**Background**

A lifting contractor carries tools and line hardware to pylons and hillside sites that vehicles can't reach. Battery drones of this size land too soon. The contractor wants an eight-rotor lifting drone that runs on hydrogen, for its own fleet, and will build and maintain 20 a year.

**Goals**

- Lift a 30 kg payload on a hook under the middle. The hook must hold 600 N.
- Fly for one hour with that payload.
- Weigh 144 kg without payload.
- Let a crew replace a fuel cell or a battery from below, on site, with the covers in place.
- Cost no more than €120,000 each to build. Twenty aircraft a year must also carry any special tooling.

**Constraints**

- Power comes from eight air-cooled 3 kW fuel cells of the type the contractor stocks. Each is 240 × 88 × 168 mm, weighs 2.6 kg and gives 49 V at 61 A, or 76 V unloaded.
- The propulsion supply is 96 V DC, as on the contractor's test equipment. Its speed controllers tolerate 110 V.
- Hydrogen is filled at 350 bar. Leaked gas must not collect inside the aircraft.
- Each rotor's mounting must carry 400 N of thrust.
- The aircraft stands no taller than 1.1 m, to pass under the shelf of the transport rack.
- Everything, turning rotors included, stays within a 4.7 m circle, the size of the landing platform.
- The crew must be able to arm and stop the motors from outside the rotors.
- It works outdoors in dry weather and stands in full sun.

# The design

**What one hour with 30 kg asks for**

At 174 kg take-off mass each rotor carries 174 × 9.81 / 8 = 213 N in hover. The stacks give 24 kW. The 24 V equipment takes about 0.5 kW and the regulators another 0.5 kW, so 23 kW reach the motors. Every kilogram of structure is paid for out of that. The other load cases are 400 N up at each motor and 600 N down at the hook.

**Rotor size within 4.7 m**

Larger rotors need less power. With 1400 mm propellers at similar spacing, though, the circle grows to about 4.9 m. I choose 1200 mm, with motors 1365 mm out along each beam and 625 mm to the side. The circle is 2 × √(1365² + 625²) + 1200 = 4203 mm.

Rotors on neighbouring beams stand 1047 mm apart, so their discs overlap by 153 mm in plan. They pass because one pair of beams lies 85 mm above the other. Putting all the discs in one plane with 50 mm gaps would move each motor out by 144 mm and lengthen every lever.

**Four crossed beams, not eight arms**

Eight arms from a 600 mm hub would each put 400 N × 1.2 m = 480 N m through a joint at the root. Two beams laid across two others run unbroken from motor to motor and leave the centre free for hydrogen.

Each beam is a 75 × 80 mm tube with a 1.5 mm wall. The upper beams bend most where the rails load them, 115 mm from their middle. With all rotors at 400 N, each tip lifts about 330 N net of its motor, and the lower beam adds about 190 N at each crossing: 330 N × 1250 mm + 190 N × 510 mm = 509 N m. The drilled section there has a modulus of about 10,100 mm³, so the stress is 50 MPa. The flat wall would buckle at about 106 MPa. A 1.2 mm wall would save about 3 kg, but its 63 MPa would come close to the 68 MPa at which it buckles.

Carbon laminate would save about 6 kg over the four beams. The cost aim decides for 6063-T6 tube, sawn and drilled in a jig.

At each crossing four M6 studs clamp both tubes and a 5 mm plate. Sleeves 0.6 mm shorter than the 165 mm grip let the studs seize the tubes, then stop them from being crushed. The legs stand directly under the crossings, 110 mm clear of the blade tips.

**Propellers below the beams**

Above the beams, the blades would pass within about 10 mm of the air pods on the shell. Below, they clear shell and pods, and the nearest fuel cell tray by 40 mm in plan. The price is blades only 0.4 m above the ground. So the radio arms the motors only with a key in its handset, which whoever goes in among the blades takes along.

Thrust pushes each propeller against its bell, so the screws don't carry it. Two 6004 bearings stand 40 mm apart, and the lower one takes the 400 N against a static rating of about 5 kN.

The motor drives directly. Hover at the estimated loaded mass needs about 11.7 N m at 2300 rpm, against 13 N m rated and 22 N m peak. A reducer would add eight wearing drives for no need. Stator and magnets are bought and bonded to a turned base and bell. A dowel at a different radius for each hand stops a propeller from going on the wrong rotor.

The motor mount wraps the beam's end. It is cut from a hollow extrusion, since milling it from solid would turn 86% of the block into chips. The die is special tooling that 160 pieces a year have to carry.

**From 49 V cells to a 96 V supply**

Two stacks in series give 98 V loaded, but 152 V unloaded, which would destroy 110 V speed controllers. Each of the four pairs therefore feeds the supply through a step-down regulator.

Four 44.4 V, 6 Ah batteries buffer it with 1.07 kWh. At 25.6 kW that is about two and a half minutes from full. Whether this is enough to land isn't shown: the descent from working height must be timed against the charge left after the flight. The regulators and the batteries' ideal diodes take no braking current back, so the controllers stop braking above 104 V and the air slows the propellers.

Each stack hangs under a beam with its own plenum, tray and two fans, which draw air down through the cells. Eight M4 rods at 1.8 kN press it between ribbed 12 mm end plates: 14.4 kN on 17,500 mm² is 0.8 MPa.

**Hydrogen under a 1.1 m roof**

At 49% efficiency an hour at 24 kW takes 24 / (0.49 × 33.3) = 1.47 kg. Five 13 L cylinders hold 1.56 kg. One 65 L cylinder about a metre long would be at least 325 mm across, and on the same rails its top would pass 1.1 m. Five small ones end at 1006 mm.

They lie in printed saddles on two rails across the upper beams. Every tank valve is closed at rest. The roof's seams stay open at the top, with a detector under them, and the relief valves are piped outside.

**The hook's load path**

The eye hangs from an 8 mm cross-shaped plate. Four bolts take the load past the deck through spacers into the rails, so the 1.2 mm deck carries none of it. At 600 N an arm of the plate sees 150 N × 131 mm on a 32 × 8 mm section, or 58 MPa.

**A shell without moulds**

A moulded laminate shell would need large moulds for 20 sets a year. I use flat ASA sheet, laser-cut, bent hot and bonded on 18 mm laps. It stands the sun and lets the antennas work under it. Brackets, trays and deck are cut and folded aluminium.

**Leads and hoses**

Motor leads run inside the beams and enter through rubber grommets. Each arm has an 80 A fuse and 10 mm² leads. On the deck the power leads, hoses and signal leads mostly run at separate heights. Gas passes to the stacks in 6 mm hose.

An unloaded pair of stacks gives 152 V, so each module's power leads part at touch-proof plugs. These hang beside the tray's inner side, with the signal lead's plug. The hose's push-in collet sits on the stack's inlet valve, about 40 mm above the tray's edge. The gap to the deck is at least 120 mm wide there and open from below.

**Assembly and service**

The frame is built first, then the arms, the deck, the fuel cell modules, the cylinders, the shell, the batteries and last the propellers. Four M5 screws from below release a fuel cell module once its leads and hose are undone. The lower modules have about 265 mm of ground clearance and need about 200 mm to drop off their posts. Each battery pair comes down off two guide pins once its plug and four M4 screws are undone.

**Check against the brief**

- 30 kg payload: the thrust is there. Eight times 400 N is 1.65 times the estimated loaded weight, and takes 11.7 × 400 / 243 = 19.3 N m per motor, against 22 N m peak. To be tested.
- Hook, 600 N: met, 58 MPa in its plate and under 30 MPa in the rails, which yield at about 240 and 170 MPa.
- Empty mass, 144 kg: missed. The estimate is about 168 kg with wiring. Aluminium and ASA, chosen for cost, account for much of it. Would the contractor accept 170 kg, with the wider frame for larger propellers (2 kg)?
- One hour with 30 kg: missed. At 198 kg the ideal power is 2.27 kW per rotor; at 71% overall efficiency eight need 25.6 kW, against 23 kW. Half the batteries' energy covers the gap for about twelve minutes. The full hour should hold with 16 kg. The propellers must grow to 1300 mm: 4203 × 1300 / 1200 = 4553 mm across, and 25.6 × 1200 / 1300 = 23.6 kW at the same 198 kg. The 23 kW then carry 198 × (23 / 23.6)^(2/3) = 195 kg. Less 170 kg empty, that is about an hour with 25 kg, with nothing in reserve; would the contractor accept it? Rotors on parallel beams stand 1250 mm apart, so the larger discs would meet. The beams must move out by 52 mm and the motors by 114 mm along them, and the shell's fixings, the fuel cells' hangers and the antennas need new places. The model below doesn't have this wider frame, and that holds up its release. A hover test must confirm the 71%, and that the motors stay cool enough at 11.7 × 1300 / 1200 = 12.7 N m, against 13 N m rated.
- Eight 3 kW cells: met, 8 × 49 V × 61 A = 23.9 kW.
- 96 V supply: not shown at full load. A pair's 98 V leaves 2 V for its regulator and leads, and less as the stacks age. The regulator's drop must be worked out, or a type chosen that also steps up.
- 350 bar filling: not yet shown for the 3.2 mm fill line, whose wall must be specified. Coupling, cylinders, tank valves and regulators are all bought for 350 bar. Leaked gas has a way out at the top; to be tested.
- Rotor mounting, 400 N: met. With all rotors at 400 N the upper beams reach 50 MPa, against the 106 MPa at which their 1.5 mm walls buckle. Each mount's four M5 screws press on the tube with 100 N / (5 × 1.5 mm²) = 13 MPa.
- Height: met, 1090 mm nominal. The 10 mm to spare are for tolerances and paint.
- Circle: met, 4.2 m, or 4.6 m with the larger propellers.
- Replacement from below: met for the batteries. To be tested for a fuel cell, whose plugs and hose are undone by hand through the gap beside its tray.
- Arming and stopping: by radio, to be tested. The two stop buttons sit inside the ring of rotors and serve only when these stand still. So a separate stop receiver on the deck opens the contactor without the flight controller. Its hand transmitter sends the stop only when two buttons are held together for a second, and a lost signal leaves the contactor closed, so that the motors aren't stopped by mistake in flight. The receiver lies low, under the cylinders, so its range is to be tested too.
- Sun and dry weather: ASA and painted aluminium serve this; to be tested.
- €120,000: not costed. Parts, labour and the mount's die, shared by twenty aircraft, must be added up before release. Sawn tube, cut sheet and a shell without moulds serve it.

design.py (build123d, millimetres) builds the pieces and their assembly, and ends with product, the parts list, where each made piece names the folder of its shop programs. Its other words: bodies: what moves as one, the first standing still; joins: how the copies of a body hold; joints: a tree, each at 0 in the pose drawn; cables: drawn only; order: each copy with the way it comes from, and how far; show: about six seconds of the product at work; carries: the load of its use; yearly: how many are made in a year; spec: the ratings, loads, sizes and flows of such a product; drives: what moves each axis; tools: tool points with their payload; balances: it walks, flies, swims or balances. Part 1 of 4:

FILE: design.py
"""Eight-rotor lifting drone with eight 3 kW hydrogen fuel cells."""
import math
from collections import namedtuple
from functools import cache

from build123d import *


# ---- Frame: two upper beams along x lie across two lower beams along y
BEAM_OFFSET = 625
MOTOR_REACH = 1365
BEAM_W, BEAM_H, BEAM_R = 75, 80, 3.5
BEAM_WALL, TUBE_WALL = 1.5, 1.2  # of the beams; of the rails and legs
BEAM_END = 41  # past the motor's axis
BEAM_L = 2 * (MOTOR_REACH + BEAM_END)
LOWER_Z = 557
CROSS_T, CROSS_L = 5, 156
UPPER_Z = LOWER_Z + BEAM_H + CROSS_T
UPPER_TOP = UPPER_Z + BEAM_H / 2
NODE_PITCH, STUD_L, STUD_SEAT = 46, 185, 12  # square of four M6 studs through each crossing
NODE_GRIP = 2 * BEAM_H + CROSS_T
SLEEVE_D, SLEEVE_WALL, SLEEVE_HOLE, SLEEVE_SHORT = 10, 1.5, 10.1, 0.1  # crush sleeves; those in one tube are faced to it as measured
NODE_SQUEEZE = 0.6  # the two tubes of a crossing are drawn together this far before its sleeves bear
INSERT_HEAD, INSERT_HEAD_T, INSERT_THREAD, POST_THREAD = 14, 1.5, 22, 12
LARGE_WASHER_HOLE, LARGE_WASHER_D, LARGE_WASHER_T = 6.4, 18, 1.6  # ISO 7093 M6
GROMMET_HOLE, GROMMET_BORE, GROMMET_D, GROMMET_LIP, GROMMET_BARB = 25, 19, 31, 2, 0.8
ENTRY_X, ENTRY_Z = 60, 8  # where an arm's leads enter its beam
CHEEK_DEPTH, CHEEK_H, CHEEK_DROP, CHEEK_TOE, CHEEK_WEB = 45, 48, 72, 44, 8
CHEEK_BACK, CHEEK_RIB, CHEEK_FLOOR, CHEEK_LIP, CHEEK_CREST, CHEEK_BAYS, CHEEK_BAY_R = 4, 3, 3, 16, 8, 4, 6.5
CHEEK_FORK, CHEEK_FORK_R = BEAM_W + 0.6, 3.2
CHEEK_PITCH = (CROSS_L - CHEEK_RIB) / CHEEK_BAYS
CHEEK_BOLT_X, CHEEK_BOLT_Z = 1.5 * CHEEK_PITCH, 31
LEG_D, FOOT_H, FOOT_PLUG, RUBBER_PRESS = 60, 12, 25, 0.4
SOCKET_D, SOCKET_H, SOCKET_HEAD, SOCKET_HEAD_H, SOCKET_HEAD_R = 66, 89, 74, 21, 8
SOCKET_BORE, SOCKET_EYE, SOCKET_THREAD, SOCKET_BLEND = 60.3, 52, 15, 10.5
LUG_W, LUG_REACH, LUG_SCREW_X, LUG_SCREW_Z, LUG_SPOT, SLIT_W, SLIT_L = 18, 44, 38, (-81, -65), 9, 3, 52
SOCKET_TOP = LOWER_Z - BEAM_H / 2
LEG_L = SOCKET_TOP - SOCKET_HEAD_H - FOOT_H

# ---- Arm tip: origin on the motor's axis at the middle of the beam, x outward
MOUNT_IN, MOUNT_OUT, MOUNT_W, MOUNT_TOP, MOUNT_BOTTOM, MOUNT_PLAY = -48, 45, 81, 43, -44.5, 0.7
MOUNT_SLOT, MOUNT_SLOT_X, MOUNT_TOP_Y, MOUNT_SIDE_Z = (14, 7), (14, 34), (7, 26), (9, 27)
MOUNT_LONG_SLOT, MOUNT_LONG_X, MOUNT_DOT, MOUNT_DOTS = 20, 15, 5, ((30, 0), (38, 7), (38, -7))
MOUNT_POST_X, MOUNT_SLOT_R, MOUNT_R, MOUNT_INNER_R = 27, 2.2, 2, 1
MOUNT_POST_D, MOUNT_POST_L = 12, BEAM_W - 2 * BEAM_WALL  # faced to a push fit in the measured tube
MOTOR_SCREWS = [(i * MOUNT_SLOT_X[1], j * MOUNT_TOP_Y[1]) for i in (-1, 1) for j in (-1, 1)]
SINK_D = 11.4  # ISO 10642 M5
PHASE_X, PHASE_SLOT, PHASE_PITCH, PHASE_D = 36, (20, 7), 6, 5  # way of the motor's leads
BUSH, BUSH_H, BUSH_NOTCH_X, BUSH_NOTCH_D = (23, 10), 7, 38, 25  # the bush slides into a notch in the beam's end
CAP_T, CAP_SPIGOT, CAP_RIM, CAP_R = 2, 3.5, 2.5, 4.5
CAP_PLUG = (BEAM_W + MOUNT_PLAY - 0.15, BEAM_H + MOUNT_PLAY - 0.15)
ESC_X, ESC_L, ESC_W, ESC_H, ESC_FOOT, ESC_FINS = -150, 141, 70, 58, 3, 76
ESC_PORTS, ESC_PLUG_D, ESC_PLUG_H, ESC_POLES = (ESC_X - 45, ESC_X + 45), 18, 6, (-5.5, 0, 5.5)
CLAMP_W, CLAMP_LEG, CLAMP_BAR, CLAMP_DEPTH, CLAMP_SPAN, CLAMP_R, CLAMP_THREAD = 12, 8, 3, 41, BEAM_W + 0.6, 3.2, 13
CLAMP_SLOT, CLAMP_SLOT_Z, CLAMP_SLOT_DEPTH = (10, 4), (21, 35), 1
CLAMP_SCREW_Y = (CLAMP_SPAN + CLAMP_LEG) / 2
CLAMP_X = [ESC_X + s * (ESC_L + CLAMP_W) / 2 for s in (-1, 1)]

# ---- Motor: origin on the mount's underside
MOTOR_D, LEAD_IN = 152, 0.5
EDGE_BREAK = 0.3
BASE_BOSS_D, BASE_BOSS_Z, BASE_CROWN_D, BASE_CROWN_Z, BASE_RIM_Z, BASE_LIP_Z = 100, -9, 128, -11, -22, -24
BASE_HOLLOWS = ((94, -10), (124, -13), (140, -19))  # diameter and floor
BASE_NECK_D, BASE_SEAT_D, BASE_WAIST_D, BASE_END_Z = 55, 51.94, 36, -58
BEARING_BORE, BEARING_D, BEARING_W, SEAT_PRESS, HOUSING_PLAY = 20, 42, 12, 0.01, 0.02  # 6004 2RS C3, seats k5 and H7
WAVE_D, WAVE_BORE, WAVE_T, WAVE_H = 41.6, 35, 0.5, 2  # preloads the floating upper bearing
BEARING_Z = (-18, BASE_END_Z)
STATOR_D, STATOR_BORE, STATOR_TOP, STATOR_H, STATOR_SLOTS, POLES = 136, 52, -30, 25, 36, 42
RING_D, RING_BORE, RING_TOP, RING_H = 146.9, 137.2, -28, 29
BELL_TOP, BELL_BOTTOM, BELL_SEAT_D, BELL_INSIDE_D, BELL_FLOOR_Z, BELL_EDGE = -25, -76, 147, 145, -73.5, 2
BELL_HUB_D, BELL_HUB_Z, BELL_VENTS, BELL_VENT_D, BELL_VENT_R = 56, -92, 6, 25, 51
SHAFT_TOP, SHAFT_END, SHAFT_COLLAR_D, SHAFT_PILOT_D, SHAFT_BORE, SHAFT_PRESS, SHAFT_PLAY = -2.5, -117, 26, 16, 8, 0.06, 0.06
SHAFT_LEAD = 1  # taper from the pilot up to the bell's seat
SHAFT_WAIST_D = 19.7  # between the bearing seats
CLIP_GROOVE_D, CLIP_GROOVE_W, CLIP_T = 19, 1.3, 1.2  # DIN 471 20 x 1.2
CLIP_Z = BEARING_Z[0] + BEARING_W
HUB_GROOVE_D, HUB_GROOVE_W, HUB_CLIP_T = 15.2, 1.1, 1  # DIN 471 16 x 1
HUB_RECESS_D, HUB_CLIP_Z = 28, BELL_HUB_Z + 1.5  # this circlip keeps the bell on its shaft
PROP_D, PROP_PITCH, PROP_HUB_D, PROP_HUB_H, PROP_PCD = 1200, 508, 56, 22, 40
PROP_PLATE_T = 3
DOWEL_D, DOWEL_L, DOWEL_SEAT, DOWEL_PRESS, DOWEL_PLAY = 4, 12, 8, 0.02, 0.3  # ISO 2338
DOWEL_X = {1: 18.5, -1: -23.5}  # by hand of rotation: a propeller seats only on its own rotors, and only the right way up
# radius, leading edge ahead of the blade's axis, chord, thickness
BLADE = [(18, 19, 38, 17), (60, 19, 39, 14), (100, 20, 50, 12), (140, 20, 66, 11), (190, 20, 80, 10), (250, 19, 85, 9),
         (320, 18, 80, 8), (400, 15, 69, 6.5), (480, 11, 55, 5), (550, 6, 41, 3.5), (PROP_D / 2, -1, 26, 2.2)]

# ---- Fuel cell module: origin on the beam's underside, x along the beam, -y outward
STACK_X = {"upper": 321, "lower": 301}
HANGER_T, HANGER_BAR, HANGER_EAR, HANGER_BOLT_X, HANGER_SPINE = 5, 12, 12, 70, 16
POST_X, POST_Y, POST_D = 132, 54, 10
CELLS, CELL_PITCH = 80, 2.1
PACK_L = CELLS * CELL_PITCH
STACK_W, STACK_H, STACK_Z = 244, 92, -67
FOAM_T, FOAM_GAP, FOAM_W = 3, 2, 18
CELL_W, CELL_H = STACK_W - 2 * FOAM_GAP, STACK_H - 2 * FOAM_GAP  # the live cells stand clear of the plenum and of the end plates' edges
ACTIVE_W, ACTIVE_H, HEADER_X, HEADER_D, PORT_Z = 200, 70, 110, 8, 20  # about the stack's middle
COLLECTOR_T, LINER_T, END_T = 0.5, 1.5, 12
SEAL_CORD, SEAL_D = 2.5, 14.5  # O-rings from the graphite to the end plate, through collector and liner, squeezed 20%
TAB_X, TAB_W, TAB_TOP, TERMINAL_Z, TONGUE_W, TONGUE_TOP = 74, 20, 62, 56, 28, 50
LUG_PALM, LUG_T, LUG_BARREL, LUG_L = 12, 2, 8.5, 26  # 16 mm2, M5
COVER, COVER_WALL, COVER_X, COVER_Y = (42, 22, 18), 1, -4, 1  # from the terminal screw
LEAD_PLATE, LEAD_PLATE_Z, LEAD_PLATE_T, POWER_LEAD_X = (80, 35), 52, 1, 19
END_Y = PACK_L / 2 + COLLECTOR_T + LINER_T
END_FACE = END_Y + END_T
ROD_X, ROD_Z, ROD_L = (-94, -32, 32, 94), 40.5, 210  # M4, drawn to 1.8 kN each: 0.8 MPa on the cells
DISC_D, DISC_BORE, DISC_T, DISC_H, DISCS = 9, 4.3, 1, 1.2, 6  # DIN 6796 M4, in series, as fitted
END_SCREW_X, END_THREAD = 110, 9
END_FLOOR, END_RIB, END_ROD_RIB, END_BOSS, END_ROWS, END_POCKET_R = 2, 2, 10, 16, 4, 4.2
GUARD_T, GUARD_SLOT, GUARD_SLOT_PITCH, GUARD_SLOTS, GUARD_HOLES = 0.5, (39, 7), (9, 42), (21, 4), (18, 27)
SENSOR_X, PURGE_X = -52, -16
G18, G18_PITCH, G18_DRILL = 9.73, 0.907, 8.8  # G1/8 ports
VALVE_BLOCK, VALVE_COIL, COLLET_L, SENSOR_L = 18, 32, 7, 21
SKIN_T, PLENUM_T = 0.6, 1
TRAY_L, TRAY_W, TRAY_TOP, TRAY_BOTTOM = 286, 240, -85, -208
TRAY_FLOOR = TRAY_BOTTOM + SKIN_T
TRAY_SLOTS, TRAY_SLOT_PITCH, TRAY_SLOT, TRAY_SLOT_LEAN, TRAY_SLOT_DROP = 33, 8, (15, 3.5), 60, 15
GRILLE, GRILLE_PITCH, GRILLE_HOLE, GRILLE_DROP = (9, 4), (24, 21), (19, 16), 56
PLENUM_W, PLENUM_TOP, PLENUM_FOOT, PLENUM_FOOT_W = 200, STACK_Z - STACK_H / 2, 18, 140
POST_L = -HANGER_T - TRAY_FLOOR - PLENUM_T
FAN, FAN_H, FAN_X, FAN_PITCH, FAN_MOUTH = 92, 38, 48, 82.5, 88
FAN_BOLTS = [(i * FAN_X + j * FAN_PITCH / 2, j * FAN_PITCH / 2) for i in (-1, 1) for j in (-1, 1)]
COWL_L, COWL_BOTTOM = 208, TRAY_BOTTOM - FAN_H - SKIN_T
LEAD_HOLE, PLUG_HOLE, POWER_HOLE = 14, 16, 10  # the leads' plugs pass their grommets
LEAD_Y, LEAD_Z, FAN_LEAD_X, FAN_LEAD_Z, PURGE_HOSE_X = 109, -126, 30, -228, 16
BOARD_T, STANDOFF_H = 1.6, 6
CONTROLLER, CONTROLLER_HOLES, CONTROLLER_Z, SOCKET_DEPTH = (130, 50), (120, 40), -168, 7
LAMP_AT, HAND_HOLE, HAND_HOLE_Z = (9, 2.4), (140, 80), -160  # the lamp from the controller's middle; the opening to its sockets
CONTROLLER_PLUGS = {"sensor": SENSOR_X + 10, "purge": PURGE_X, "stack": 0, "bus": 22, "inlet": 46}

# ---- Centre, under the shell
RAIL_W, RAIL_X, RAIL_L = 40, 115, 2 * BEAM_OFFSET + BEAM_W
RAIL_TOP = UPPER_TOP + BEAM_H
TANKS, TANK_PITCH, TANK_D, TANK_WALL, TANK_STRAIGHT, TANK_DOME, TANK_NECK = 5, 240, 225, 12, 300, 100, 45
TANK_Y = [(k - (TANKS - 1) / 2) * TANK_PITCH for k in range(TANKS)]
NECK_X = -TANK_STRAIGHT / 2 - TANK_DOME - TANK_NECK
TANK_VALVE, FILL_PORT, VENT_PORT, PORT_REACH, COIL_REACH = 50, 10, 38, 30, 52
REGULATOR_L, REGULATOR_PORT, REGULATOR_REACH = 44, 22, 24
SADDLE_L, SADDLE_W, SADDLE_H, SADDLE_SEAT, SADDLE_FLOOR, PAD_T, PAD_L = 150, 34, 46, 19, 5, 2, 140
STOP_W, STOP_H, STOP_REACH = 30, 27, 195  # each saddle's tongue stands 2 mm before a dome
STRAP_W, STRAP_T, STRAP_Z = 25, 1.5, 11
TANK_Z = RAIL_TOP + SADDLE_SEAT + TANK_D / 2
DECK, DECK_T, DECK_RIM = (700, 770), 1.2, 25
DECK_POST_Y = [(a + b) / 2 for a, b in zip(TANK_Y, TANK_Y[1:])]
DECK_POSTS = [(s * RAIL_X, y) for s in (-1, 1) for y in DECK_POST_Y]
SPACER_D, SPACER_WALL, SPACER_L = 14, 3.5, 82
DECK_Z = UPPER_TOP - SPACER_L
PAYLOAD_T, PAYLOAD_ARM, PAYLOAD_HUB, EYE_Z = 8, 32, 70, 22.5
BATTERY, BATTERY_Y, BATTERY_LEAD_X, BATTERY_LEAD_Z = (96, 160, 48), 250, (28, 72), (13, 34)  # main leads, series link
HOLDER_T, HOLDER_PLAY, HOLDER_FOOT, HOLDER_SCREW_Y, HOLDER_WINDOW = 1, 0.5, 18, 58, (164, 35)
HOLDER_H = BATTERY[2] + FOAM_GAP + HOLDER_T
HOLDER_L, HOLDER_W = 2 * BATTERY[0] + 2 * (HOLDER_PLAY + HOLDER_T), BATTERY[1] + 2 * (HOLDER_PLAY + HOLDER_T)
HOLDER_PINS = [(s * (HOLDER_L + HOLDER_FOOT) / 2, 0) for s in (-1, 1)]
HOLDER_SCREWS = [(x, s * HOLDER_SCREW_Y) for x, _ in HOLDER_PINS for s in (-1, 1)]
CHARGER, CHARGER_Y, CHARGER_SOCKET, CHARGER_PITCH = (130, 56, 24), 115, (76, 20, 6), 56
BAR_X, BAR_TAPS = {"source": 170, "motor": 212, "return": 265}, {"source": 9, "motor": 9, "return": 16}  # one lug on each tap
BAR_W, BAR_T, BAR_PITCH, INSULATOR_H, INSULATOR_STUD, FUSE_H, TERMINAL_H = 20, 6, 22, 14, 14, 18, 7.5
BAR_Y = {bar: [(k - (count - 1) / 2) * BAR_PITCH for k in range(count)] for bar, count in BAR_TAPS.items()}
BAR_FIX_Y = {bar: row[-1] + BAR_PITCH for bar, row in BAR_Y.items()}
BAR_TOP = DECK_Z + INSULATOR_H + BAR_T
CONTACTOR, CONTACTOR_AT, CONTACTOR_PITCH = (84, 46, 42), (191, -182), 42
STEP_DOWN, STEP_DOWN_HOLES, STEP_DOWN_STUDS = (72, 136, 26), (56, 120), (36, 80)
STEP_DOWN_AT = [(232, -290), (232, 290), (308, -290), (308, 290)]
SINK, SINK_FINS, SINK_FIN, SINK_FAN_H = (60, 96, 25), 13, 1.2, 25  # hangs through the deck with its fan: 120 W warm it by 30 K
CONVERTER, CONVERTER_AT, CONVERTER_HOLES = (56, 110, 30), [(160, -285), (160, 285)], (40, 94)
CONVERTER_STUDS = [(-14, -30), (14, -30), (-14, 30), (14, 30)]  # input plus and minus, main output, separate output
STUD_H, UNIT_THREAD = 8, 9
AUTOPILOT, AUTOPILOT_AT = (92, 52, 32), (0, 55)
RADIO, RADIO_AT = (76, 46, 18), (0, -55)
RADIO_SOCKETS = [(15, -20), (15, 10)]  # one for each antenna
STOP_RECEIVER, STOP_RECEIVER_AT = (40, 60, 18), (-138, -243)
MANIFOLD, MANIFOLD_X, MANIFOLD_PITCH, MANIFOLD_END, GALLERY_Z, MANIFOLD_FIX = 25, -240, 22, 18, 12.5, 8.5
FEED_PORTS, GATHER_PORTS, PORT_THREAD, PORT_DEPTH = 8, 6, 7.5, 12.5
SHUTOFF_L, SHUTOFF_H, FITTING_H, RELIEF_H = 44, 30, 19, 22
FEED_L, GATHER_L = ((n - 1) * MANIFOLD_PITCH + 2 * MANIFOLD_END for n in (FEED_PORTS, GATHER_PORTS))
GATHER_Y = FEED_L / 2 + SHUTOFF_L + GATHER_L / 2
MANAGER, MANAGER_HOLES, MANAGER_AT = (140, 170), (130, 160), (-235, -235)
MANAGER_ROWS = [18 * (k - 3.5) for k in range(8)]
MANAGER_PLUGS = {"stack": -57, "unit": -36, "safety": 12, "gas": 57}
MANAGER_USES = {"stack": [f"stack {k + 1}" for k in range(8)],
                "unit": ["supply 1", "regulator 1", "regulator 2", "regulator 3", "regulator 4", "charger 1", "charger 2", "supply 2"],
                "safety": ["autopilot", "stop 1", "stop 2", "contactor", "stop receiver"],
                "gas": [*[f"tank {k + 1}" for k in range(TANKS)], "shut-off", "line pressure", "detector"]}
BRACKET, BRACKET_T, BRACKET_SCREW_X, CONTROL_X, CONTROL_Z = (100, 52, 62), 2, 30, 26, 40  # on each lower beam, facing out under the skirt
SWITCH_D, SWITCH_H, FILL_H = 16, 28, 22
VENT_WAY = (-520, 545, 580, -570, 850)  # down at x, y to z, under the upper beam, and out of the shell's shadow to x, y
RETURN_Z, PLUS_Z, HOSE_Z, SIGNAL_Z = 658, 665, 670, 676  # layers of the loom, between the deck and the rails
MAST_H, ANTENNA_D, ANTENNA_H = 300, 50, 20
DETECTOR, DETECTOR_AT = (36, 36, 20), (0, DECK_POST_Y[2])

# ---- Shell: height, tip on y and side on x of its three hexagons
SHOE_T, ROOF_T, WALL_T, POD_T = 1.5, 2, 1.5, 1
ROOF, SHOULDER, SKIRT = (1090, 554, 354), (1000, 854, 554), (UPPER_TOP + SHOE_T, 1123, 802)
NOTCH_Y, NOTCH_HALF = 670, 92
LAP, SKIRT_FLANGE, SHELL_BOLT_X = 18, 32, 474
SHOE, SHOE_HOLE = (80, 26), 13.4  # doubler under each shell fixing
PIN_D, PIN_H, PIN_PLAY, PIN_REACH = 8, 15, 0.4, 30  # from a shell bolt, along the wall
PIN_OFFSET = round(PIN_REACH * math.cos(math.radians(45)), 1)
WINDOW, WINDOW_FLAT, WINDOW_Z, WINDOW_T, WINDOW_SLOT, WINDOW_SLOT_Y = (304, 122), 182, 797, 2, (56, 3), 112
POD_DEPTH, POD_TOP, POD_BOTTOM = 105, 921, 692
POD_OUTLINE = [(-141, POD_BOTTOM), (165, POD_BOTTOM), (364, 885), (332, POD_TOP), (-165, POD_TOP), (-218, 820)]  # toward the nose, height
POD_TIP = (723, 745)
POD_HOLE, POD_HOLE_PITCH, POD_SLOT, POD_SLOT_PITCH, POD_MARGIN = 16, 21, (20, 8), (25, 15), 5
POD_MOUTH, POD_MOUTH_AT = (280, 100), (60, 800)  # air way through the wall
FIN_AT, FIN_H, FIN_REACH, FIN_W, FIN_RIDGE = 15, 35, 44, 16, 2
RELIEF = 0.6  # at each end of a bend

# ---- Fasteners: every thread without a lock nut takes thread locker, every gas thread sealant
RIVET_HOLE, CLINCH_HOLE, STANDOFF_D = 3.3, 5.4, 4.2
KEY = {3: 2.5, 4: 3, 5: 4, 6: 5}
CAP_HEAD = {4: 7, 5: 8.5, 6: 10}
BUTTON_HEAD = {3: (5.7, 1.65, 2), 4: (7.6, 2.2, 2.5), 5: (9.5, 2.75, 3), 6: (10.5, 3.3, 4)}
CLEAR = {3: 3.4, 4: 4.5, 5: 5.5, 6: 6.6, 10: 11}
PITCH = {3: 0.5, 4: 0.7, 5: 0.8, 6: 1, 10: 1.5}

UP = (Align.CENTER, Align.CENTER, Align.MIN)
DOWN = (Align.CENTER, Align.CENTER, Align.MAX)
CUT = Mode.SUBTRACT
SIGNS = (-1, 1)


# ======== Common features
def turned(points):
    """Revolves (radius, z) points about z."""
    with BuildPart() as part:
        with BuildSketch(Plane.XZ):
            Polygon(*points, align=None)
        revolve(axis=Axis.Z)
    return part.part


def drilled_depth(d, thread):
    return thread + 3 * PITCH[d]


@cache
def blind_thread(d, thread):
    """What a blind tapped hole takes away, from z = 0 down."""
    core, deep = (d - PITCH[d]) / 2, drilled_depth(d, thread)
    return turned([(0, 0), (d / 2, 0), (d / 2, -thread), (core, -thread), (core, -deep), (0, -deep)])


def facing(point, normal):
    return Plane(origin=point, z_dir=normal).location


def corners(size):
    return [(i * size[0] / 2, j * size[1] / 2) for i in SIGNS for j in SIGNS]


# ======== Folded sheet
# A panel: its parent's number, its corners on the outer face, anticlockwise from the fold, and what is cut out of it.
Panel = namedtuple("Panel", "parent points cut", defaults=[None])
Fold = namedtuple("Fold", "angle setback start end")


def panel_plane(panel):
    """Origin in the middle of the first edge, x along it, z out of the outer face."""
    a, b, c = (Vector(p) for p in panel.points[:3])
    return Plane(origin=(a + b) / 2, x_dir=b - a, z_dir=(b - a).cross(c - b))


def flat(plane, point):
    p = plane.to_local_coords(Vector(point))
    return Vector(p.X, p.Y)


def inward(a, b, p):
    """How far p lies left of the line from a to b."""
    return (b - a).normalized().cross(p - a).Z


def edges_of(points):
    return list(zip(points, points[1:] + points[:1]))


def clipped(points, a, b, margin):
    kept = []
    for p, q in edges_of(points):
        u, v = inward(a, b, p) - margin, inward(a, b, q) - margin
        kept += [p] * (u >= -1e-6) + ([p + (q - p) * (u / (u - v))] if min(u, v) < -1e-6 and max(u, v) > 1e-6 else [])
    return kept


def layout(panels, t):
    """Each panel's plane, its outline less bends and corner gaps, and its fold. The inner radius is t."""
    planes = [panel_plane(p) for p in panels]
    points = [[Vector(p) for p in panel.points] for panel in panels]
    outlines = [[flat(plane, p) for p in pts] for plane, pts in zip(planes, points)]
    turns = {}
    for k, panel in enumerate(panels):
        if k:
            angle = math.copysign(planes[k].z_dir.get_angle(planes[panel.parent].z_dir), planes[k].y_dir.dot(planes[panel.parent].z_dir))
            setback = (t if angle > 0 else 2 * t) * math.tan(math.radians(abs(angle)) / 2)
            turns[k] = angle, setback
            for n, (a, b) in ((k, points[k][:2]), (panel.parent, points[k][1::-1])):
                outlines[n] = clipped(outlines[n], flat(planes[n], a), flat(planes[n], b), setback)
        for n, other in enumerate(panels):
            for a, b in edges_of(points[k]):
                if n not in (k, panel.parent) and other.parent != k and any((a - q).length + (b - p).length < 5 for p, q in edges_of(points[n])):
                    gap = t * math.tan(math.radians(planes[k].z_dir.get_angle(planes[n].z_dir)) / 2) + 0.2
                    outlines[k] = clipped(outlines[k], flat(planes[k], a), flat(planes[k], b), gap)
    folds = [None]
    for k, (angle, setback) in turns.items():
        parent = panels[k].parent
        a, b = (flat(planes[parent], p) for p in points[k][1::-1])
        theirs = [flat(planes[k], planes[parent].from_local_coords(p)).X for p in outlines[parent] if abs(inward(a, b, p) - setback) < 1e-3]
        own = [p.X for p in outlines[k] if abs(p.Y - setback) < 1e-3]
        folds.append(Fold(angle, setback, max(min(theirs), min(own)) + RELIEF, min(max(theirs), max(own)) - RELIEF))
    for k, fold in list(enumerate(folds))[1:]:  # each flap narrows to its bend
        first = min((p for p in outlines[k] if abs(p.Y - fold.setback) < 1e-3), key=lambda p: p.X)
        n = outlines[k].index(first)
        a, b, *rest = outlines[k][n:] + outlines[k][:n]
        outlines[k] = [Vector(fold.start, fold.setback), Vector(fold.end, fold.setback), b + (rest[0] - b).normalized() * 3, *rest, a + (rest[-1] - a).normalized() * 3]
    return planes, outlines, folds


def panel_sketch(panel, plane, outline):
    with BuildSketch() as sketch:
        Polygon(*outline, align=None)
        if panel.cut:
            panel.cut(lambda *point: flat(plane, Vector(*point)), outline)
    return sketch.sketch


def folded(panels, t):
    planes, outlines, folds = layout(panels, t)
    with BuildPart() as part:
        for panel, plane, outline, fold in zip(panels, planes, outlines, folds):
            if fold:
                axis = Axis(plane.from_local_coords((0, fold.setback, t if fold.angle > 0 else -2 * t)), plane.x_dir * (-1 if fold.angle > 0 else 1))
                with BuildSketch(Plane(plane.from_local_coords(((fold.start + fold.end) / 2, fold.setback, -t / 2)), plane.x_dir, plane.y_dir)):
                    Rectangle(fold.end - fold.start, t)
                revolve(axis=axis, revolution_arc=abs(fold.angle))
            extrude(plane * panel_sketch(panel, plane, outline), amount=t, dir=-plane.z_dir)
    return part.part


def flange(parent, a, b, way, width, ends=(0, 0), cut=None, mitre=0):
    """A flap on the parent's edge from a to b that runs along way."""
    a, b = Vector(a), Vector(b)
    along = (b - a).normalized()
    out = (Vector(way) - along * Vector(way).dot(along)).normalized() * width
    a, b = a + along * ends[0], b - along * ends[1]
    return Panel(parent, [b, a, a + out + along * mitre, b + out - along * mitre], cut)


def pan(length, width, z, rise, floor=None, long_wall=None, short_wall=None):
    """A floor at z and four walls: panels 1 and 3 run along x, 2 and 4 along y. A negative rise hangs them."""
    points = [(-length / 2, -width / 2, z), (length / 2, -width / 2, z), (length / 2, width / 2, z), (-length / 2, width / 2, z)]
    points = points[::-1] if rise > 0 else points
    return [Panel(0, points, floor)] + [flange(0, a, b, (0, 0, rise), abs(rise), cut=(long_wall, short_wall)[k % 2]) for k, (a, b) in enumerate(edges_of(points))]


def holes(points, d):
    with Locations(*points):
        Circle(d / 2, mode=CUT)


def blank(sketch, t):
    with BuildPart() as part:
        extrude(sketch, amount=t)
    return part.part


# ======== Frame
def beam_holes(level):
    """Mouth, way in, diameter and depth of each hole in a beam; +y is its inner side."""
    top, side, down, across = BEAM_H / 2, BEAM_W / 2, (0, 0, -1), (0, -1, 0)
    upright = [BEAM_OFFSET + i * NODE_PITCH / 2 for i in SIGNS]
    centred = [STACK_X[level] + i * HANGER_BOLT_X for i in SIGNS] + ([RAIL_X, SHELL_BOLT_X] if level == "upper" else [BRACKET_SCREW_X])
    out = [((0, 0, top), down, SLEEVE_HOLE, BEAM_H)] * (level == "upper")
    for s in SIGNS:
        out += [((s * x, j * NODE_PITCH / 2, top), down, SLEEVE_HOLE, BEAM_H) for x in upright for j in SIGNS]
        out += [((s * x, 0, top), down, SLEEVE_HOLE, BEAM_H) for x in centred]
        out += [((s * (SHELL_BOLT_X + PIN_OFFSET), PIN_OFFSET, top), down, SLEEVE_HOLE, BEAM_H)] * (level == "upper")
        out += [((s * (MOTOR_REACH + i * MOUNT_POST_X), j * side, 0), (0, -j, 0), CLEAR[5], BEAM_WALL) for i in SIGNS for j in SIGNS]
        out += [((s * BEAM_OFFSET + i * CHEEK_BOLT_X, side, CHEEK_BOLT_Z - CROSS_T - top), across, SLEEVE_HOLE, BEAM_W) for i in SIGNS] * (level == "upper")
        out += [((s * (MOTOR_REACH + x), 0, top), down, GROMMET_HOLE, BEAM_WALL) for x in ESC_PORTS]
        out += [((s * ENTRY_X, side, ENTRY_Z), across, GROMMET_HOLE, BEAM_WALL), ((s * (MOTOR_REACH + BUSH_NOTCH_X), 0, -top), (0, 0, 1), BUSH_NOTCH_D, BEAM_WALL)]
    return out


def rail_holes():
    return [((x, 0, BEAM_H / 2), (0, 0, -1), SLEEVE_HOLE, BEAM_H) for x in (-BEAM_OFFSET, BEAM_OFFSET, *TANK_Y, *DECK_POST_Y)]


def box_tube(width, wall, length, drilled):
    with BuildPart() as part:
        with BuildSketch(Plane.YZ):
            RectangleRounded(width, BEAM_H, BEAM_R)
            RectangleRounded(width - 2 * wall, BEAM_H - 2 * wall, BEAM_R - wall, mode=CUT)
        extrude(amount=length / 2, both=True)
        for d, depth in sorted({hole[2:] for hole in drilled}):
            with Locations(*[facing(hole[0], hole[1]) for hole in drilled if hole[2:] == (d, depth)]):
                Cylinder(d / 2, depth, align=UP, mode=CUT)
    return part.part


def make_upper_beam():
    return box_tube(BEAM_W, BEAM_WALL, BEAM_L, beam_holes("upper"))


def make_lower_beam():
    return box_tube(BEAM_W, BEAM_WALL, BEAM_L, beam_holes("lower"))


def make_rail():
    return box_tube(RAIL_W, TUBE_WALL, RAIL_L, rail_holes())


def crossing_plate_sketch():
    with BuildSketch() as sketch:
        RectangleRounded(CROSS_L, BEAM_W - 1, 4)
        holes(corners((NODE_PITCH, NODE_PITCH)), SLEEVE_D + 0.4)
        holes([(0, 0)], 32)
        with Locations(*[(s * CHEEK_BOLT_X, 0) for s in SIGNS]):
            RectangleRounded(26, 56, 6, mode=CUT)
    return sketch.sketch


def make_crossing_plate():
    return blank(crossing_plate_sketch(), CROSS_T)


def sleeve(d, wall, length):
    with BuildPart() as part:
        Cylinder(d / 2, length, align=DOWN)
        chamfer(part.edges().filter_by(GeomType.CIRCLE), LEAD_IN)
        Hole(d / 2 - wall)
    return part.part


def make_node_sleeve():
    return sleeve(SLEEVE_D, SLEEVE_WALL, NODE_GRIP - NODE_SQUEEZE)


def make_beam_sleeve():
    return sleeve(SLEEVE_D, SLEEVE_WALL, BEAM_H - SLEEVE_SHORT)


def make_deck_spacer():
    return sleeve(SPACER_D, SPACER_WALL, SPACER_L)


def make_beam_insert():
    with BuildPart() as part:
        Cylinder(INSERT_HEAD / 2, INSERT_HEAD_T, align=UP)
        Cylinder(SLEEVE_D / 2, BEAM_H - SLEEVE_SHORT, align=DOWN)
        chamfer(part.edges().sort_by(Axis.Z)[0], LEAD_IN)
        with Locations(facing((0, 0, SLEEVE_SHORT - BEAM_H), (0, 0, -1))):
            add(blind_thread(6, INSERT_THREAD), mode=CUT)
    return part.part


def post(d, length):
    with BuildPart() as part:
        Cylinder(d / 2, length)
        chamfer(part.edges().filter_by(GeomType.CIRCLE), LEAD_IN)
        with Locations(*[facing((0, 0, s * length / 2), (0, 0, s)) for s in SIGNS]):
            add(blind_thread(5, POST_THREAD), mode=CUT)
    return part.part


def make_cross_post():
    return post(SLEEVE_D, BEAM_W)


def make_mount_post():  # bonded inside the beam's end, so that the screws squeeze mount and tube onto it
    return post(MOUNT_POST_D, MOUNT_POST_L)


def cheek_outline():
    half = CROSS_L / 2
    return [(half, CHEEK_H), (-half, CHEEK_H), (-half, 0), (-CHEEK_TOE, -CHEEK_DROP), (CHEEK_TOE, -CHEEK_DROP), (half, 0)]


def make_node_cheek():
    """Its back lies on the upper beam's side at y = 0, its shelf on the lower beam at z = 0."""
    with BuildPart() as part:
        with BuildSketch(Plane.XZ):
            Polygon(*cheek_outline(), align=None)
            with Locations((0, -CHEEK_DROP)):
                RectangleRounded(CHEEK_FORK, 2 * CHEEK_DROP, CHEEK_FORK_R, mode=CUT)
        extrude(amount=CHEEK_DEPTH)
        Box(2 * CROSS_L, CHEEK_DEPTH - CHEEK_WEB, CHEEK_DROP, align=(Align.CENTER, Align.MAX, Align.MAX), mode=CUT)
        with BuildSketch(Plane.XY.offset(CHEEK_FLOOR)):  # bays between the ribs
            with Locations((0, -(CHEEK_DEPTH + CHEEK_BACK - CHEEK_RIB) / 2)):
                with GridLocations(CHEEK_PITCH, 0, CHEEK_BAYS, 1):
                    RectangleRounded(CHEEK_PITCH - CHEEK_RIB, CHEEK_DEPTH - CHEEK_BACK - CHEEK_RIB, CHEEK_BAY_R)
        extrude(amount=CHEEK_H, mode=CUT)
        with BuildSketch(Plane.YZ):  # slope of the ribs
            Polygon((-CHEEK_CREST, CHEEK_H), (-CHEEK_DEPTH, CHEEK_H), (-CHEEK_DEPTH, CHEEK_LIP), align=None)
        extrude(amount=CROSS_L, both=True, mode=CUT)
        with Locations(*[facing((s * CHEEK_BOLT_X, 0, CHEEK_BOLT_Z), (0, 1, 0)) for s in SIGNS]):
            Cylinder(CLEAR[5] / 2, CHEEK_BACK, align=DOWN, mode=CUT)
    return part.part


def socket_sketch(head):
    with BuildSketch() as sketch:
        if head:
            with Locations(((SOCKET_HEAD / 2 - LUG_REACH) / 2, 0)):
                RectangleRounded(SOCKET_HEAD / 2 + LUG_REACH, SOCKET_HEAD, SOCKET_HEAD_R)
        else:
            Circle(SOCKET_D / 2)
            Rectangle(LUG_REACH, LUG_W, align=(Align.MAX, Align.CENTER))
            fillet([v for v in sketch.vertices() if -LUG_REACH + 1 < v.X < 0], SOCKET_BLEND)
    return sketch.sketch


def make_leg_socket():
    with BuildPart() as part:
        extrude(socket_sketch(True), amount=-SOCKET_HEAD_H)
        extrude(socket_sketch(False), amount=-SOCKET_H)
        Cylinder(SOCKET_EYE / 2, SOCKET_H, align=DOWN, mode=CUT)
        r = SOCKET_BORE / 2
        add(turned([(0, -SOCKET_HEAD_H), (r, -SOCKET_HEAD_H), (r, LEAD_IN - SOCKET_H), (r + LEAD_IN, -SOCKET_H), (0, -SOCKET_H)]), mode=CUT)
        with Locations(*corners((NODE_PITCH, NODE_PITCH))):
            add(blind_thread(6, SOCKET_THREAD), mode=CUT)
        with BuildSketch(Plane.YZ):
            with Locations((0, -SOCKET_H)):
                SlotOverall(2 * SLIT_L, SLIT_W, rotation=90)
        extrude(amount=-LUG_REACH, mode=CUT)
        with Locations(*[facing((-LUG_SCREW_X, 0, z), (0, -1, 0)) for z in LUG_SCREW_Z]):
            Cylinder(CLEAR[4] / 2, LUG_W, align=UP, mode=CUT)
            Cylinder(4 / 2, LUG_W, align=DOWN, mode=CUT)
        with Locations(*[facing((-LUG_SCREW_X, 1 - LUG_W / 2, z), (0, -1, 0)) for z in LUG_SCREW_Z]):
            Cylinder(LUG_SPOT / 2, LUG_W, align=UP, mode=CUT)
    return part.part


def make_leg():
    with BuildPart() as part:
        with BuildSketch():
            Circle(LEG_D / 2)
            Circle(LEG_D / 2 - TUBE_WALL, mode=CUT)
        extrude(amount=LEG_L)
    return part.part


def make_foot():
    with BuildPart() as part:
        Cylinder(LEG_D / 2, FOOT_H, align=UP)
        fillet(part.edges().sort_by(Axis.Z)[0], 8)
        with Locations((0, 0, FOOT_H)):
            Cylinder((LEG_D + RUBBER_PRESS) / 2 - TUBE_WALL, FOOT_PLUG, align=UP)
            chamfer(part.edges().sort_by(Axis.Z)[-1], 1)
            Cylinder(LEG_D / 2 - 7, FOOT_PLUG, align=UP, mode=CUT)
    return part.part


def grommet(hole, bore, rim, wall, lip, barb):
    hole, bore, rim = hole / 2, bore / 2, rim / 2
    return turned([(bore, lip), (rim, lip), (rim, 0), (hole, 0), (hole, -wall), (hole + barb, -wall), (hole - barb, -wall - 1.5 * lip), (bore, -wall - 1.5 * lip)])


def make_grommet():
    return grommet(GROMMET_HOLE, GROMMET_BORE, GROMMET_D, BEAM_WALL, GROMMET_LIP, GROMMET_BARB)


def lead_grommet(hole, bore):
    return grommet(hole, bore, hole + 3, PLENUM_T, GROMMET_LIP / 2, GROMMET_BARB / 2)


def make_lead_grommet():
    return lead_grommet(LEAD_HOLE, 10)


def make_plug_grommet():
    return lead_grommet(PLUG_HOLE, 12)


def make_power_grommet():
    return lead_grommet(POWER_HOLE, 7)


# ======== Arm tip
MOUNT_TOP_SLOTS = [(i * x, j * MOUNT_TOP_Y[1]) for i in SIGNS for x in MOUNT_SLOT_X for j in SIGNS]
MOUNT_LONG_SLOTS = [(i * MOUNT_LONG_X, j * MOUNT_TOP_Y[0]) for i in SIGNS for j in SIGNS]
MOUNT_SIDE_SLOTS = [(i * x, j * z) for i in SIGNS for x in MOUNT_SLOT_X for j in SIGNS for z in MOUNT_SIDE_Z]
MOUNT_HOLES = [(i * x, y) for i in SIGNS for x, y in MOUNT_DOTS]


def make_motor_mount():
    inner = BEAM_H + MOUNT_PLAY
    with BuildPart() as part:
        with BuildSketch(Plane.YZ.offset(MOUNT_IN)):
            with Locations((0, (MOUNT_TOP + MOUNT_BOTTOM) / 2)):
                RectangleRounded(MOUNT_W, MOUNT_TOP - MOUNT_BOTTOM, MOUNT_R)
            RectangleRounded(BEAM_W + MOUNT_PLAY, inner, MOUNT_INNER_R, mode=CUT)
        extrude(amount=MOUNT_OUT - MOUNT_IN)
        with BuildSketch():  # roof
            with Locations(*MOUNT_TOP_SLOTS):
                RectangleRounded(*MOUNT_SLOT, MOUNT_SLOT_R)
            with Locations(*MOUNT_LONG_SLOTS):
                RectangleRounded(MOUNT_LONG_SLOT, MOUNT_SLOT[1], MOUNT_SLOT_R)
            with Locations(*MOUNT_HOLES):
                Circle(MOUNT_DOT / 2)
        extrude(amount=MOUNT_TOP, mode=CUT)
        with BuildSketch(Plane.XZ):  # sides
            with Locations(*MOUNT_SIDE_SLOTS):
                RectangleRounded(*MOUNT_SLOT, MOUNT_SLOT_R)
            with Locations(*[(s * MOUNT_POST_X, 0) for s in SIGNS]):
                Circle(CLEAR[5] / 2)
        extrude(amount=MOUNT_W, both=True, mode=CUT)
        with BuildSketch():  # floor
            with Locations((PHASE_X, 0)):
                SlotOverall(*BUSH, rotation=90)
        extrude(amount=MOUNT_BOTTOM, mode=CUT)
        with Locations(*[(x, y, -inner / 2) for x, y in MOTOR_SCREWS]):
            add(turned([(0, 0), (SINK_D / 2, 0), (CLEAR[5] / 2, (CLEAR[5] - SINK_D) / 2), (CLEAR[5] / 2, -10), (0, -10)]), mode=CUT)
    return part.part


def phase_bush_sketch():
    with BuildSketch() as sketch:
        SlotOverall(*(v + RUBBER_PRESS for v in BUSH), rotation=90)
        SlotCenterToCenter(2 * PHASE_PITCH, PHASE_D, rotation=90, mode=CUT)
    return sketch.sketch


def make_phase_bush():
    return blank(phase_bush_sketch(), BUSH_H)


def make_mount_cap():
    """Its x is the mount's y, its y the mount's z; the spigot points to -z."""
    with BuildPart() as part:
        with BuildSketch():
            with Locations((0, (MOUNT_TOP + MOUNT_BOTTOM) / 2)):
                RectangleRounded(MOUNT_W, MOUNT_TOP - MOUNT_BOTTOM, MOUNT_R)
        extrude(amount=CAP_T)
        with BuildSketch():
            RectangleRounded(*CAP_PLUG, CAP_R + CAP_RIM)
            RectangleRounded(*(v - 2 * CAP_RIM for v in CAP_PLUG), CAP_R, mode=CUT)
        extrude(amount=-CAP_SPIGOT)
    return part.part


def make_speed_controller():
    half = ESC_L / 2
    with BuildPart() as part:
        with BuildSketch(Plane.XZ):
            Polygon((-half, ESC_FOOT), (half, ESC_FOOT), (half, 8), (half - 8, 14), (half - 8, ESC_H - 22), (half, ESC_H - 15), (half, ESC_H), (-half, ESC_H), align=None)
        extrude(amount=ESC_W / 2, both=True)
        chamfer(part.faces().sort_by(Axis.Z)[-1].edges(), 1)
        with BuildSketch(*[Plane.YZ.offset(s * (half + CLAMP_W / 2 - 2)) for s in SIGNS]):  # feet, which fill the clamps
            Trapezoid(BEAM_W, ESC_FOOT, 45, align=(Align.CENTER, Align.MIN))
        extrude(amount=CLAMP_W / 2 + 2, both=True)
        with Locations((0, 0, ESC_H)):  # pin fins
            with GridLocations(0, 6.4, 1, 10):
                Box(ESC_FINS, 3.4, 12, align=DOWN, mode=CUT)
            with GridLocations((ESC_FINS - 3.4) / 9, 0, 10, 1):
                Box(3.4, ESC_W - 9, 12, align=DOWN, mode=CUT)
        with Locations(*[facing((half, y, ESC_H - 8), (1, 0, 0)) for y in (-18, 0, 18)]):  # service sockets
            Cylinder(3.5, 5, align=DOWN, mode=CUT)
        for x, turn in zip(ESC_PORTS, (0, 90)):  # keyed sockets for supply and phases reach down through the beam's grommets
            with Locations(Pos(x - ESC_X, 0, ESC_FOOT - ESC_PLUG_H) * Rot(0, 0, turn)):
                Cylinder(ESC_PLUG_D / 2, ESC_PLUG_H, align=UP)
                with Locations(*[(pole, 0) for pole in ESC_POLES]):
                    Cylinder(1.75, ESC_PLUG_H, align=UP, mode=CUT)
                with Locations((0, ESC_PLUG_D / 2)):
                    Box(3, 4, ESC_PLUG_H, align=UP, mode=CUT)
    return part.part


def clamp_sketch():
    """The split lies along y = 0."""
    with BuildSketch() as sketch:
        Rectangle(CLAMP_SPAN + 2 * CLAMP_LEG, CLAMP_DEPTH + CLAMP_BAR, align=(Align.CENTER, Align.MIN))
        RectangleRounded(CLAMP_SPAN, 2 * CLAMP_DEPTH, CLAMP_R, mode=CUT)
    return sketch.sketch


def clamp_half(tapped):
    """The halves stand 1 mm apart; their screws are drawn to 0.3 N m."""
    with BuildPart() as part:
        extrude(Plane.YZ * clamp_sketch(), amount=CLAMP_W / 2, both=True)
        for s in SIGNS:
            with BuildSketch(Plane.XZ.offset(s * (CLAMP_SPAN / 2 + CLAMP_LEG))):
                with Locations(*[(0, z) for z in CLAMP_SLOT_Z]):
                    SlotOverall(*CLAMP_SLOT, rotation=90)
            extrude(amount=CLAMP_SLOT_DEPTH, both=True, mode=CUT)
        with Locations(*[facing((0, s * CLAMP_SCREW_Y, 0), (0, 0, -1)) for s in SIGNS]):
            if tapped:
                add(blind_thread(4, CLAMP_THREAD), mode=CUT)
            else:
                Cylinder(CLEAR[4] / 2, CLAMP_DEPTH + CLAMP_BAR, align=DOWN, mode=CUT)
    return part.part


def make_upper_clamp():
    return clamp_half(False)


def make_lower_clamp():
    return clamp_half(True)


# ======== Motor and propeller
def make_motor_base():
    seat, bore, waist, ledge = BASE_SEAT_D / 2, (BEARING_D + HOUSING_PLAY) / 2, BASE_WAIST_D / 2, BEARING_Z[0] - WAVE_H
    with BuildPart() as part:
        add(turned([(bore + LEAD_IN, 0), (BASE_BOSS_D / 2 - EDGE_BREAK, 0), (BASE_BOSS_D / 2, -EDGE_BREAK), (BASE_BOSS_D / 2, BASE_BOSS_Z), (BASE_CROWN_D / 2, BASE_CROWN_Z),
                    (MOTOR_D / 2, BASE_RIM_Z), (MOTOR_D / 2, BASE_LIP_Z + EDGE_BREAK), (MOTOR_D / 2 - EDGE_BREAK, BASE_LIP_Z),
                    (BASE_NECK_D / 2, BASE_LIP_Z), (BASE_NECK_D / 2, STATOR_TOP), (seat, STATOR_TOP), (seat, BASE_END_Z + LEAD_IN), (seat - LEAD_IN, BASE_END_Z),
                    (bore + LEAD_IN, BASE_END_Z), (bore, BASE_END_Z + LEAD_IN), (bore, BASE_END_Z + BEARING_W), (waist, BASE_END_Z + BEARING_W), (waist, ledge), (bore, ledge), (bore, -LEAD_IN)]))
        for d, floor in BASE_HOLLOWS:
            with BuildSketch(Plane.XY.offset(floor)):
                Circle(d / 2)
                Circle(BASE_NECK_D / 2, mode=CUT)
            extrude(amount=BASE_LIP_Z - floor, mode=CUT)
        with BuildSketch():
            with Locations(*MOTOR_SCREWS):
                Circle(5 / 2)
            with Locations((PHASE_X, 0)):
                SlotOverall(*PHASE_SLOT, rotation=90)
        extrude(amount=BASE_LIP_Z, mode=CUT)
    return part.part


def make_stator():
    yoke, middle = STATOR_D / 2 - 20, STATOR_TOP - STATOR_H / 2
    with BuildPart() as part:
        with BuildSketch(Plane.XY.offset(STATOR_TOP)):
            Circle(STATOR_D / 2)
            with PolarLocations(yoke + 15, STATOR_SLOTS, 180 / STATOR_SLOTS):
                Rectangle(30, 2, mode=CUT)
            with PolarLocations((yoke + STATOR_BORE / 2) / 2, 6, 30):
                Circle(7, mode=CUT)
            Circle(STATOR_BORE / 2, mode=CUT)
        extrude(amount=-STATOR_H)
        with Locations((0, 0, middle)):  # the coils' end turns
            with PolarLocations(yoke + 9.5, STATOR_SLOTS):
                Box(14, 6, STATOR_H + 8)
    return part.part


def make_magnet_ring():
    with BuildPart() as part:
        with BuildSketch(Plane.XY.offset(RING_TOP)):
            Circle(RING_D / 2)
            Circle(RING_BORE / 2, mode=CUT)
            with PolarLocations(RING_BORE / 2, POLES):
                Rectangle(5, 1.5, mode=CUT)
        extrude(amount=-RING_H)
    return part.part


def make_bell():
    seat, inside, pilot = BELL_SEAT_D / 2, BELL_INSIDE_D / 2, SHAFT_PILOT_D / 2
    with BuildPart() as part:
        add(turned([(seat + LEAD_IN, BELL_TOP), (MOTOR_D / 2 - EDGE_BREAK, BELL_TOP), (MOTOR_D / 2, BELL_TOP - EDGE_BREAK), (MOTOR_D / 2, BELL_BOTTOM + BELL_EDGE), (MOTOR_D / 2 - BELL_EDGE, BELL_BOTTOM),
                    (BELL_HUB_D / 2, BELL_BOTTOM), (BELL_HUB_D / 2, BELL_HUB_Z + EDGE_BREAK), (BELL_HUB_D / 2 - EDGE_BREAK, BELL_HUB_Z),
                    (HUB_RECESS_D / 2, BELL_HUB_Z), (HUB_RECESS_D / 2, HUB_CLIP_Z), (pilot, HUB_CLIP_Z), (pilot, BELL_FLOOR_Z - LEAD_IN), (pilot + LEAD_IN, BELL_FLOOR_Z), (inside, BELL_FLOOR_Z), (inside, RING_TOP - RING_H), (seat, RING_TOP - RING_H), (seat, BELL_TOP - LEAD_IN)]))
        with BuildSketch():
            with PolarLocations(BELL_VENT_R, BELL_VENTS):
                Circle(BELL_VENT_D / 2)
            with PolarLocations(PROP_PCD / 2, 4, 45):
                Circle(5 / 2)
        extrude(amount=BELL_HUB_Z, mode=CUT)
        chamfer([e for e in part.edges(Select.LAST).filter_by(GeomType.CIRCLE) if math.isclose(e.arc_center.Z, BELL_BOTTOM)], EDGE_BREAK)  # the vents' mouths
        with Locations(*[(x, 0, BELL_HUB_Z) for x in DOWEL_X.values()]):
            Cylinder((DOWEL_D - DOWEL_PRESS) / 2, DOWEL_SEAT, align=UP, mode=CUT)
    return part.part

def make_motor_shaft():
    r, collar, press, pilot, groove = (BEARING_BORE + SEAT_PRESS) / 2, SHAFT_COLLAR_D / 2, (SHAFT_PILOT_D + SHAFT_PRESS) / 2, (SHAFT_PILOT_D - SHAFT_PLAY) / 2, CLIP_GROOVE_D / 2
    upper, lower = BEARING_Z[0], BASE_END_Z + BEARING_W
    return turned([(SHAFT_BORE / 2, SHAFT_TOP), (r - LEAD_IN, SHAFT_TOP), (r, SHAFT_TOP - LEAD_IN), (r, CLIP_Z + CLIP_GROOVE_W), (groove, CLIP_Z + CLIP_GROOVE_W), (groove, CLIP_Z), (r, CLIP_Z),
                   (r, upper), (SHAFT_WAIST_D / 2, upper - 1), (SHAFT_WAIST_D / 2, lower + 1), (r, lower),
                   (r, BASE_END_Z), (collar, BASE_END_Z), (collar, BELL_FLOOR_Z), (press, BELL_FLOOR_Z), (press, HUB_CLIP_Z + SHAFT_LEAD),
                   (pilot, HUB_CLIP_Z), (HUB_GROOVE_D / 2, HUB_CLIP_Z), (HUB_GROOVE_D / 2, HUB_CLIP_Z - HUB_GROOVE_W), (pilot, HUB_CLIP_Z - HUB_GROOVE_W),
                   (pilot, SHAFT_END + LEAD_IN), (pilot - LEAD_IN, SHAFT_END), (SHAFT_BORE / 2, SHAFT_END)])


def ring(bore, d, h):
    with BuildPart() as part:
        Cylinder(d / 2, h, align=UP)
        Cylinder(bore / 2, h, align=UP, mode=CUT)
    return part.part


def make_bearing_inner():
    return ring(BEARING_BORE, 27, BEARING_W)


def make_bearing_outer():
    return ring(27.4, BEARING_D, BEARING_W)


def wave(radius):
    rise = (WAVE_H - WAVE_T) / 2
    return Edge.make_spline([(radius * math.cos(a), radius * math.sin(a), rise + rise * math.cos(3 * a)) for a in (math.radians(10 * k) for k in range(36))], periodic=True)


def make_wave_washer():
    with BuildPart() as part:
        extrude(Face.make_surface_from_curves(wave(WAVE_BORE / 2), wave(WAVE_D / 2)), amount=WAVE_T, dir=(0, 0, 1))
    return part.part


def circlip(groove_d, t):
    r = groove_d / 2
    with BuildPart() as part:
        with BuildSketch():
            with Locations((0, 0.5)):
                Circle(r + 1.75 * t)
            with Locations((0, -r - 1.2)):
                RectangleRounded(11.6, 4.4, 1.5)
                Rectangle(3.6, 8, mode=CUT)
            Circle(r, mode=CUT)
            holes([(s * 3.8, -r - 1.3) for s in SIGNS], 2)
        extrude(amount=t)
    return part.part


def make_circlip():
    return circlip(CLIP_GROOVE_D, CLIP_T)


def make_hub_circlip():
    return circlip(HUB_GROOVE_D, HUB_CLIP_T)


def blade_section(radius, nose, chord, thick, hand):
    """An aerofoil at the propeller's pitch; hand 1 lifts when it turns anticlockwise."""
    twist = math.atan(PROP_PITCH / (2 * math.pi * radius)) * min(1, (radius / BLADE[3][0]) ** 1.5)
    points = []
    for k in range(16):
        a = k * math.pi / 8
        s = (1 - math.cos(a)) / 2
        back, high = (s - 0.25) * chord, thick / 2 * math.sin(a) * (1 + 0.5 * math.cos(a) * min(1, radius / 140)) + 0.1 * chord * s * (1 - s) * min(1, radius / 250)
        points.append((radius, hand * (nose - 0.25 * chord - back * math.cos(twist) - high * math.sin(twist)), high * math.cos(twist) - back * math.sin(twist)))
    return Wire([Edge.make_spline([Vector(p) for p in points], periodic=True, parameters=list(range(17)))])


def propeller(hand):
    blade = Solid.make_loft([blade_section(*row, hand) for row in BLADE])
    with BuildPart() as part:
        Cylinder(PROP_HUB_D / 2, PROP_HUB_H)
        with PolarLocations(0, 2, 90):
            add(blade)
        Cylinder(SHAFT_PILOT_D / 2, PROP_HUB_H, mode=CUT)
        with PolarLocations(PROP_PCD / 2, 4, 45):
            Cylinder(CLEAR[5] / 2, PROP_HUB_H, mode=CUT)
        with Locations((DOWEL_X[hand], 0, PROP_HUB_H / 2)):
            Cylinder((DOWEL_D + DOWEL_PLAY) / 2, DOWEL_L - DOWEL_SEAT + 1, align=DOWN, mode=CUT)
    return part.part


def make_propeller_ccw():
    return propeller(1)


def make_propeller_cw():  # drawn as the other's mirror image, since eight of one hand can't balance their torque
    return propeller(-1)


def propeller_plate_sketch():
    with BuildSketch() as sketch:
        Circle(PROP_HUB_D / 2)
        holes([(0, 0)], SHAFT_PILOT_D + 0.4)
        with PolarLocations(PROP_PCD / 2, 4, 45):
            Circle(CLEAR[5] / 2, mode=CUT)
    return sketch.sketch


def make_propeller_plate():
    return blank(propeller_plate_sketch(), PROP_PLATE_T)


# ======== Fuel cell module
POSTS = corners((2 * POST_X, 2 * POST_Y))
RODS = [(x, s * ROD_Z) for x in ROD_X for s in SIGNS]


def hanger_sketch():
    rail_y = POST_Y + HANGER_BAR / 2
    with BuildSketch() as sketch:
        Rectangle(2 * POST_X + HANGER_BAR, 2 * rail_y)
        with Locations(*POSTS):
            Circle(HANGER_EAR)
        window = (POST_X - HANGER_BAR, POST_Y - (HANGER_BAR + HANGER_SPINE) / 2)
        with Locations(*corners((POST_X, window[1] + HANGER_SPINE))):
            RectangleRounded(*window, 10, mode=CUT)
        holes(POSTS, CLEAR[5])
        holes([(s * HANGER_BOLT_X, 0) for s in SIGNS], CLEAR[6])
    return sketch.sketch


def make_hanger():
    return blank(hanger_sketch(), HANGER_T)


def make_hanger_post():
    return post(POST_D, POST_L)


def cell_sketch():
    """A cell's outline: the active field between two gas headers, notched for the tie rods."""
    with BuildSketch() as sketch:
        Rectangle(CELL_W, ACTIVE_H)
        with Locations(*[(s * (CELL_W + ACTIVE_W) / 4, 0) for s in SIGNS]):
            Rectangle((CELL_W - ACTIVE_W) / 2, CELL_H)
    return sketch.sketch


def make_cell_pack():  # 80 graphite plates and membranes as one bonded pack, a slot for each cell's air channels
    with BuildPart() as part:
        extrude(Plane.XZ * cell_sketch(), amount=PACK_L / 2, both=True)
        with Locations(*[facing((s * HEADER_X, 0, PORT_Z), (0, 1, 0)) for s in SIGNS]):
            Cylinder(HEADER_D / 2, PACK_L, mode=CUT)
        with GridLocations(0, CELL_PITCH, 1, CELLS):
            Box(ACTIVE_W - 6, 1, STACK_H, mode=CUT)
    return part.part


PORT_SEAL_AT, PORT_SEAL_L = ((PURGE_X - HEADER_X) / 2, PORT_Z), HEADER_X + PURGE_X


def seal_windows():
    """One O-ring closes a header; inside the other, an oval, the gas passes from its header to the end plate's ports."""
    holes([(HEADER_X, PORT_Z)], SEAL_D)
    with Locations(PORT_SEAL_AT):
        SlotCenterToCenter(PORT_SEAL_L, SEAL_D, mode=CUT)


def collector_sketch():
    with BuildSketch() as sketch:
        add(cell_sketch())
        with Locations((TAB_X, 0)):
            RectangleRounded(TAB_W, TAB_TOP, 3, align=(Align.CENTER, Align.MIN))
        holes([(TAB_X, TERMINAL_Z)], CLEAR[5])
        seal_windows()
    return sketch.sketch


def make_collector():
    return blank(collector_sketch(), COLLECTOR_T)


def liner_sketch():
    """Insulates the collector and its tab from the end plate; with the collector it sets the O-rings' squeeze."""
    with BuildSketch() as sketch:
        Rectangle(STACK_W, STACK_H)
        with Locations((TAB_X, 0)):
            RectangleRounded(TONGUE_W, TONGUE_TOP, 2, align=(Align.CENTER, Align.MIN))
        holes(RODS, CLEAR[4])
        seal_windows()
    return sketch.sketch


def make_stack_liner():
    return blank(liner_sketch(), LINER_T)


def make_header_seal():
    with BuildPart() as part:
        Torus((SEAL_D - SEAL_CORD) / 2, SEAL_CORD / 2)
    return part.part


def make_port_seal():  # an O-ring laid as an oval
    r, half = (SEAL_D - SEAL_CORD) / 2, PORT_SEAL_L / 2
    with BuildPart() as part:
        with BuildLine() as path:
            Line((-half, -r), (half, -r))
            ThreePointArc((half, -r), (half + r, 0), (half, r))
            Line((half, r), (-half, r))
            ThreePointArc((-half, r), (-half - r, 0), (-half, -r))
        with BuildSketch(Plane.YZ.offset(-half)):
            with Locations((-r, 0)):
                Circle(SEAL_CORD / 2)
        sweep(path=path.wire())
    return part.part


def foam_sketch():
    with BuildSketch() as sketch:
        Rectangle(FOAM_W, PACK_L)
    return sketch.sketch


def make_foam_strip():  # closes the air way under a stack's header, or holds a pair of batteries down
    return blank(foam_sketch(), FOAM_T)


def lead_plate_sketch():
    with BuildSketch() as sketch:
        with Locations((0, LEAD_PLATE_Z)):
            RectangleRounded(*LEAD_PLATE, 5)
        holes([(x, ROD_Z) for x in ROD_X[1:3]], CLEAR[4])
        holes([(s * POWER_LEAD_X, TERMINAL_Z) for s in SIGNS], POWER_HOLE)
        holes([(0, TERMINAL_Z)], PLUG_HOLE)
    return sketch.sketch


def make_lead_plate():  # takes the pull of the leads off the collectors
    return blank(lead_plate_sketch(), LEAD_PLATE_T)
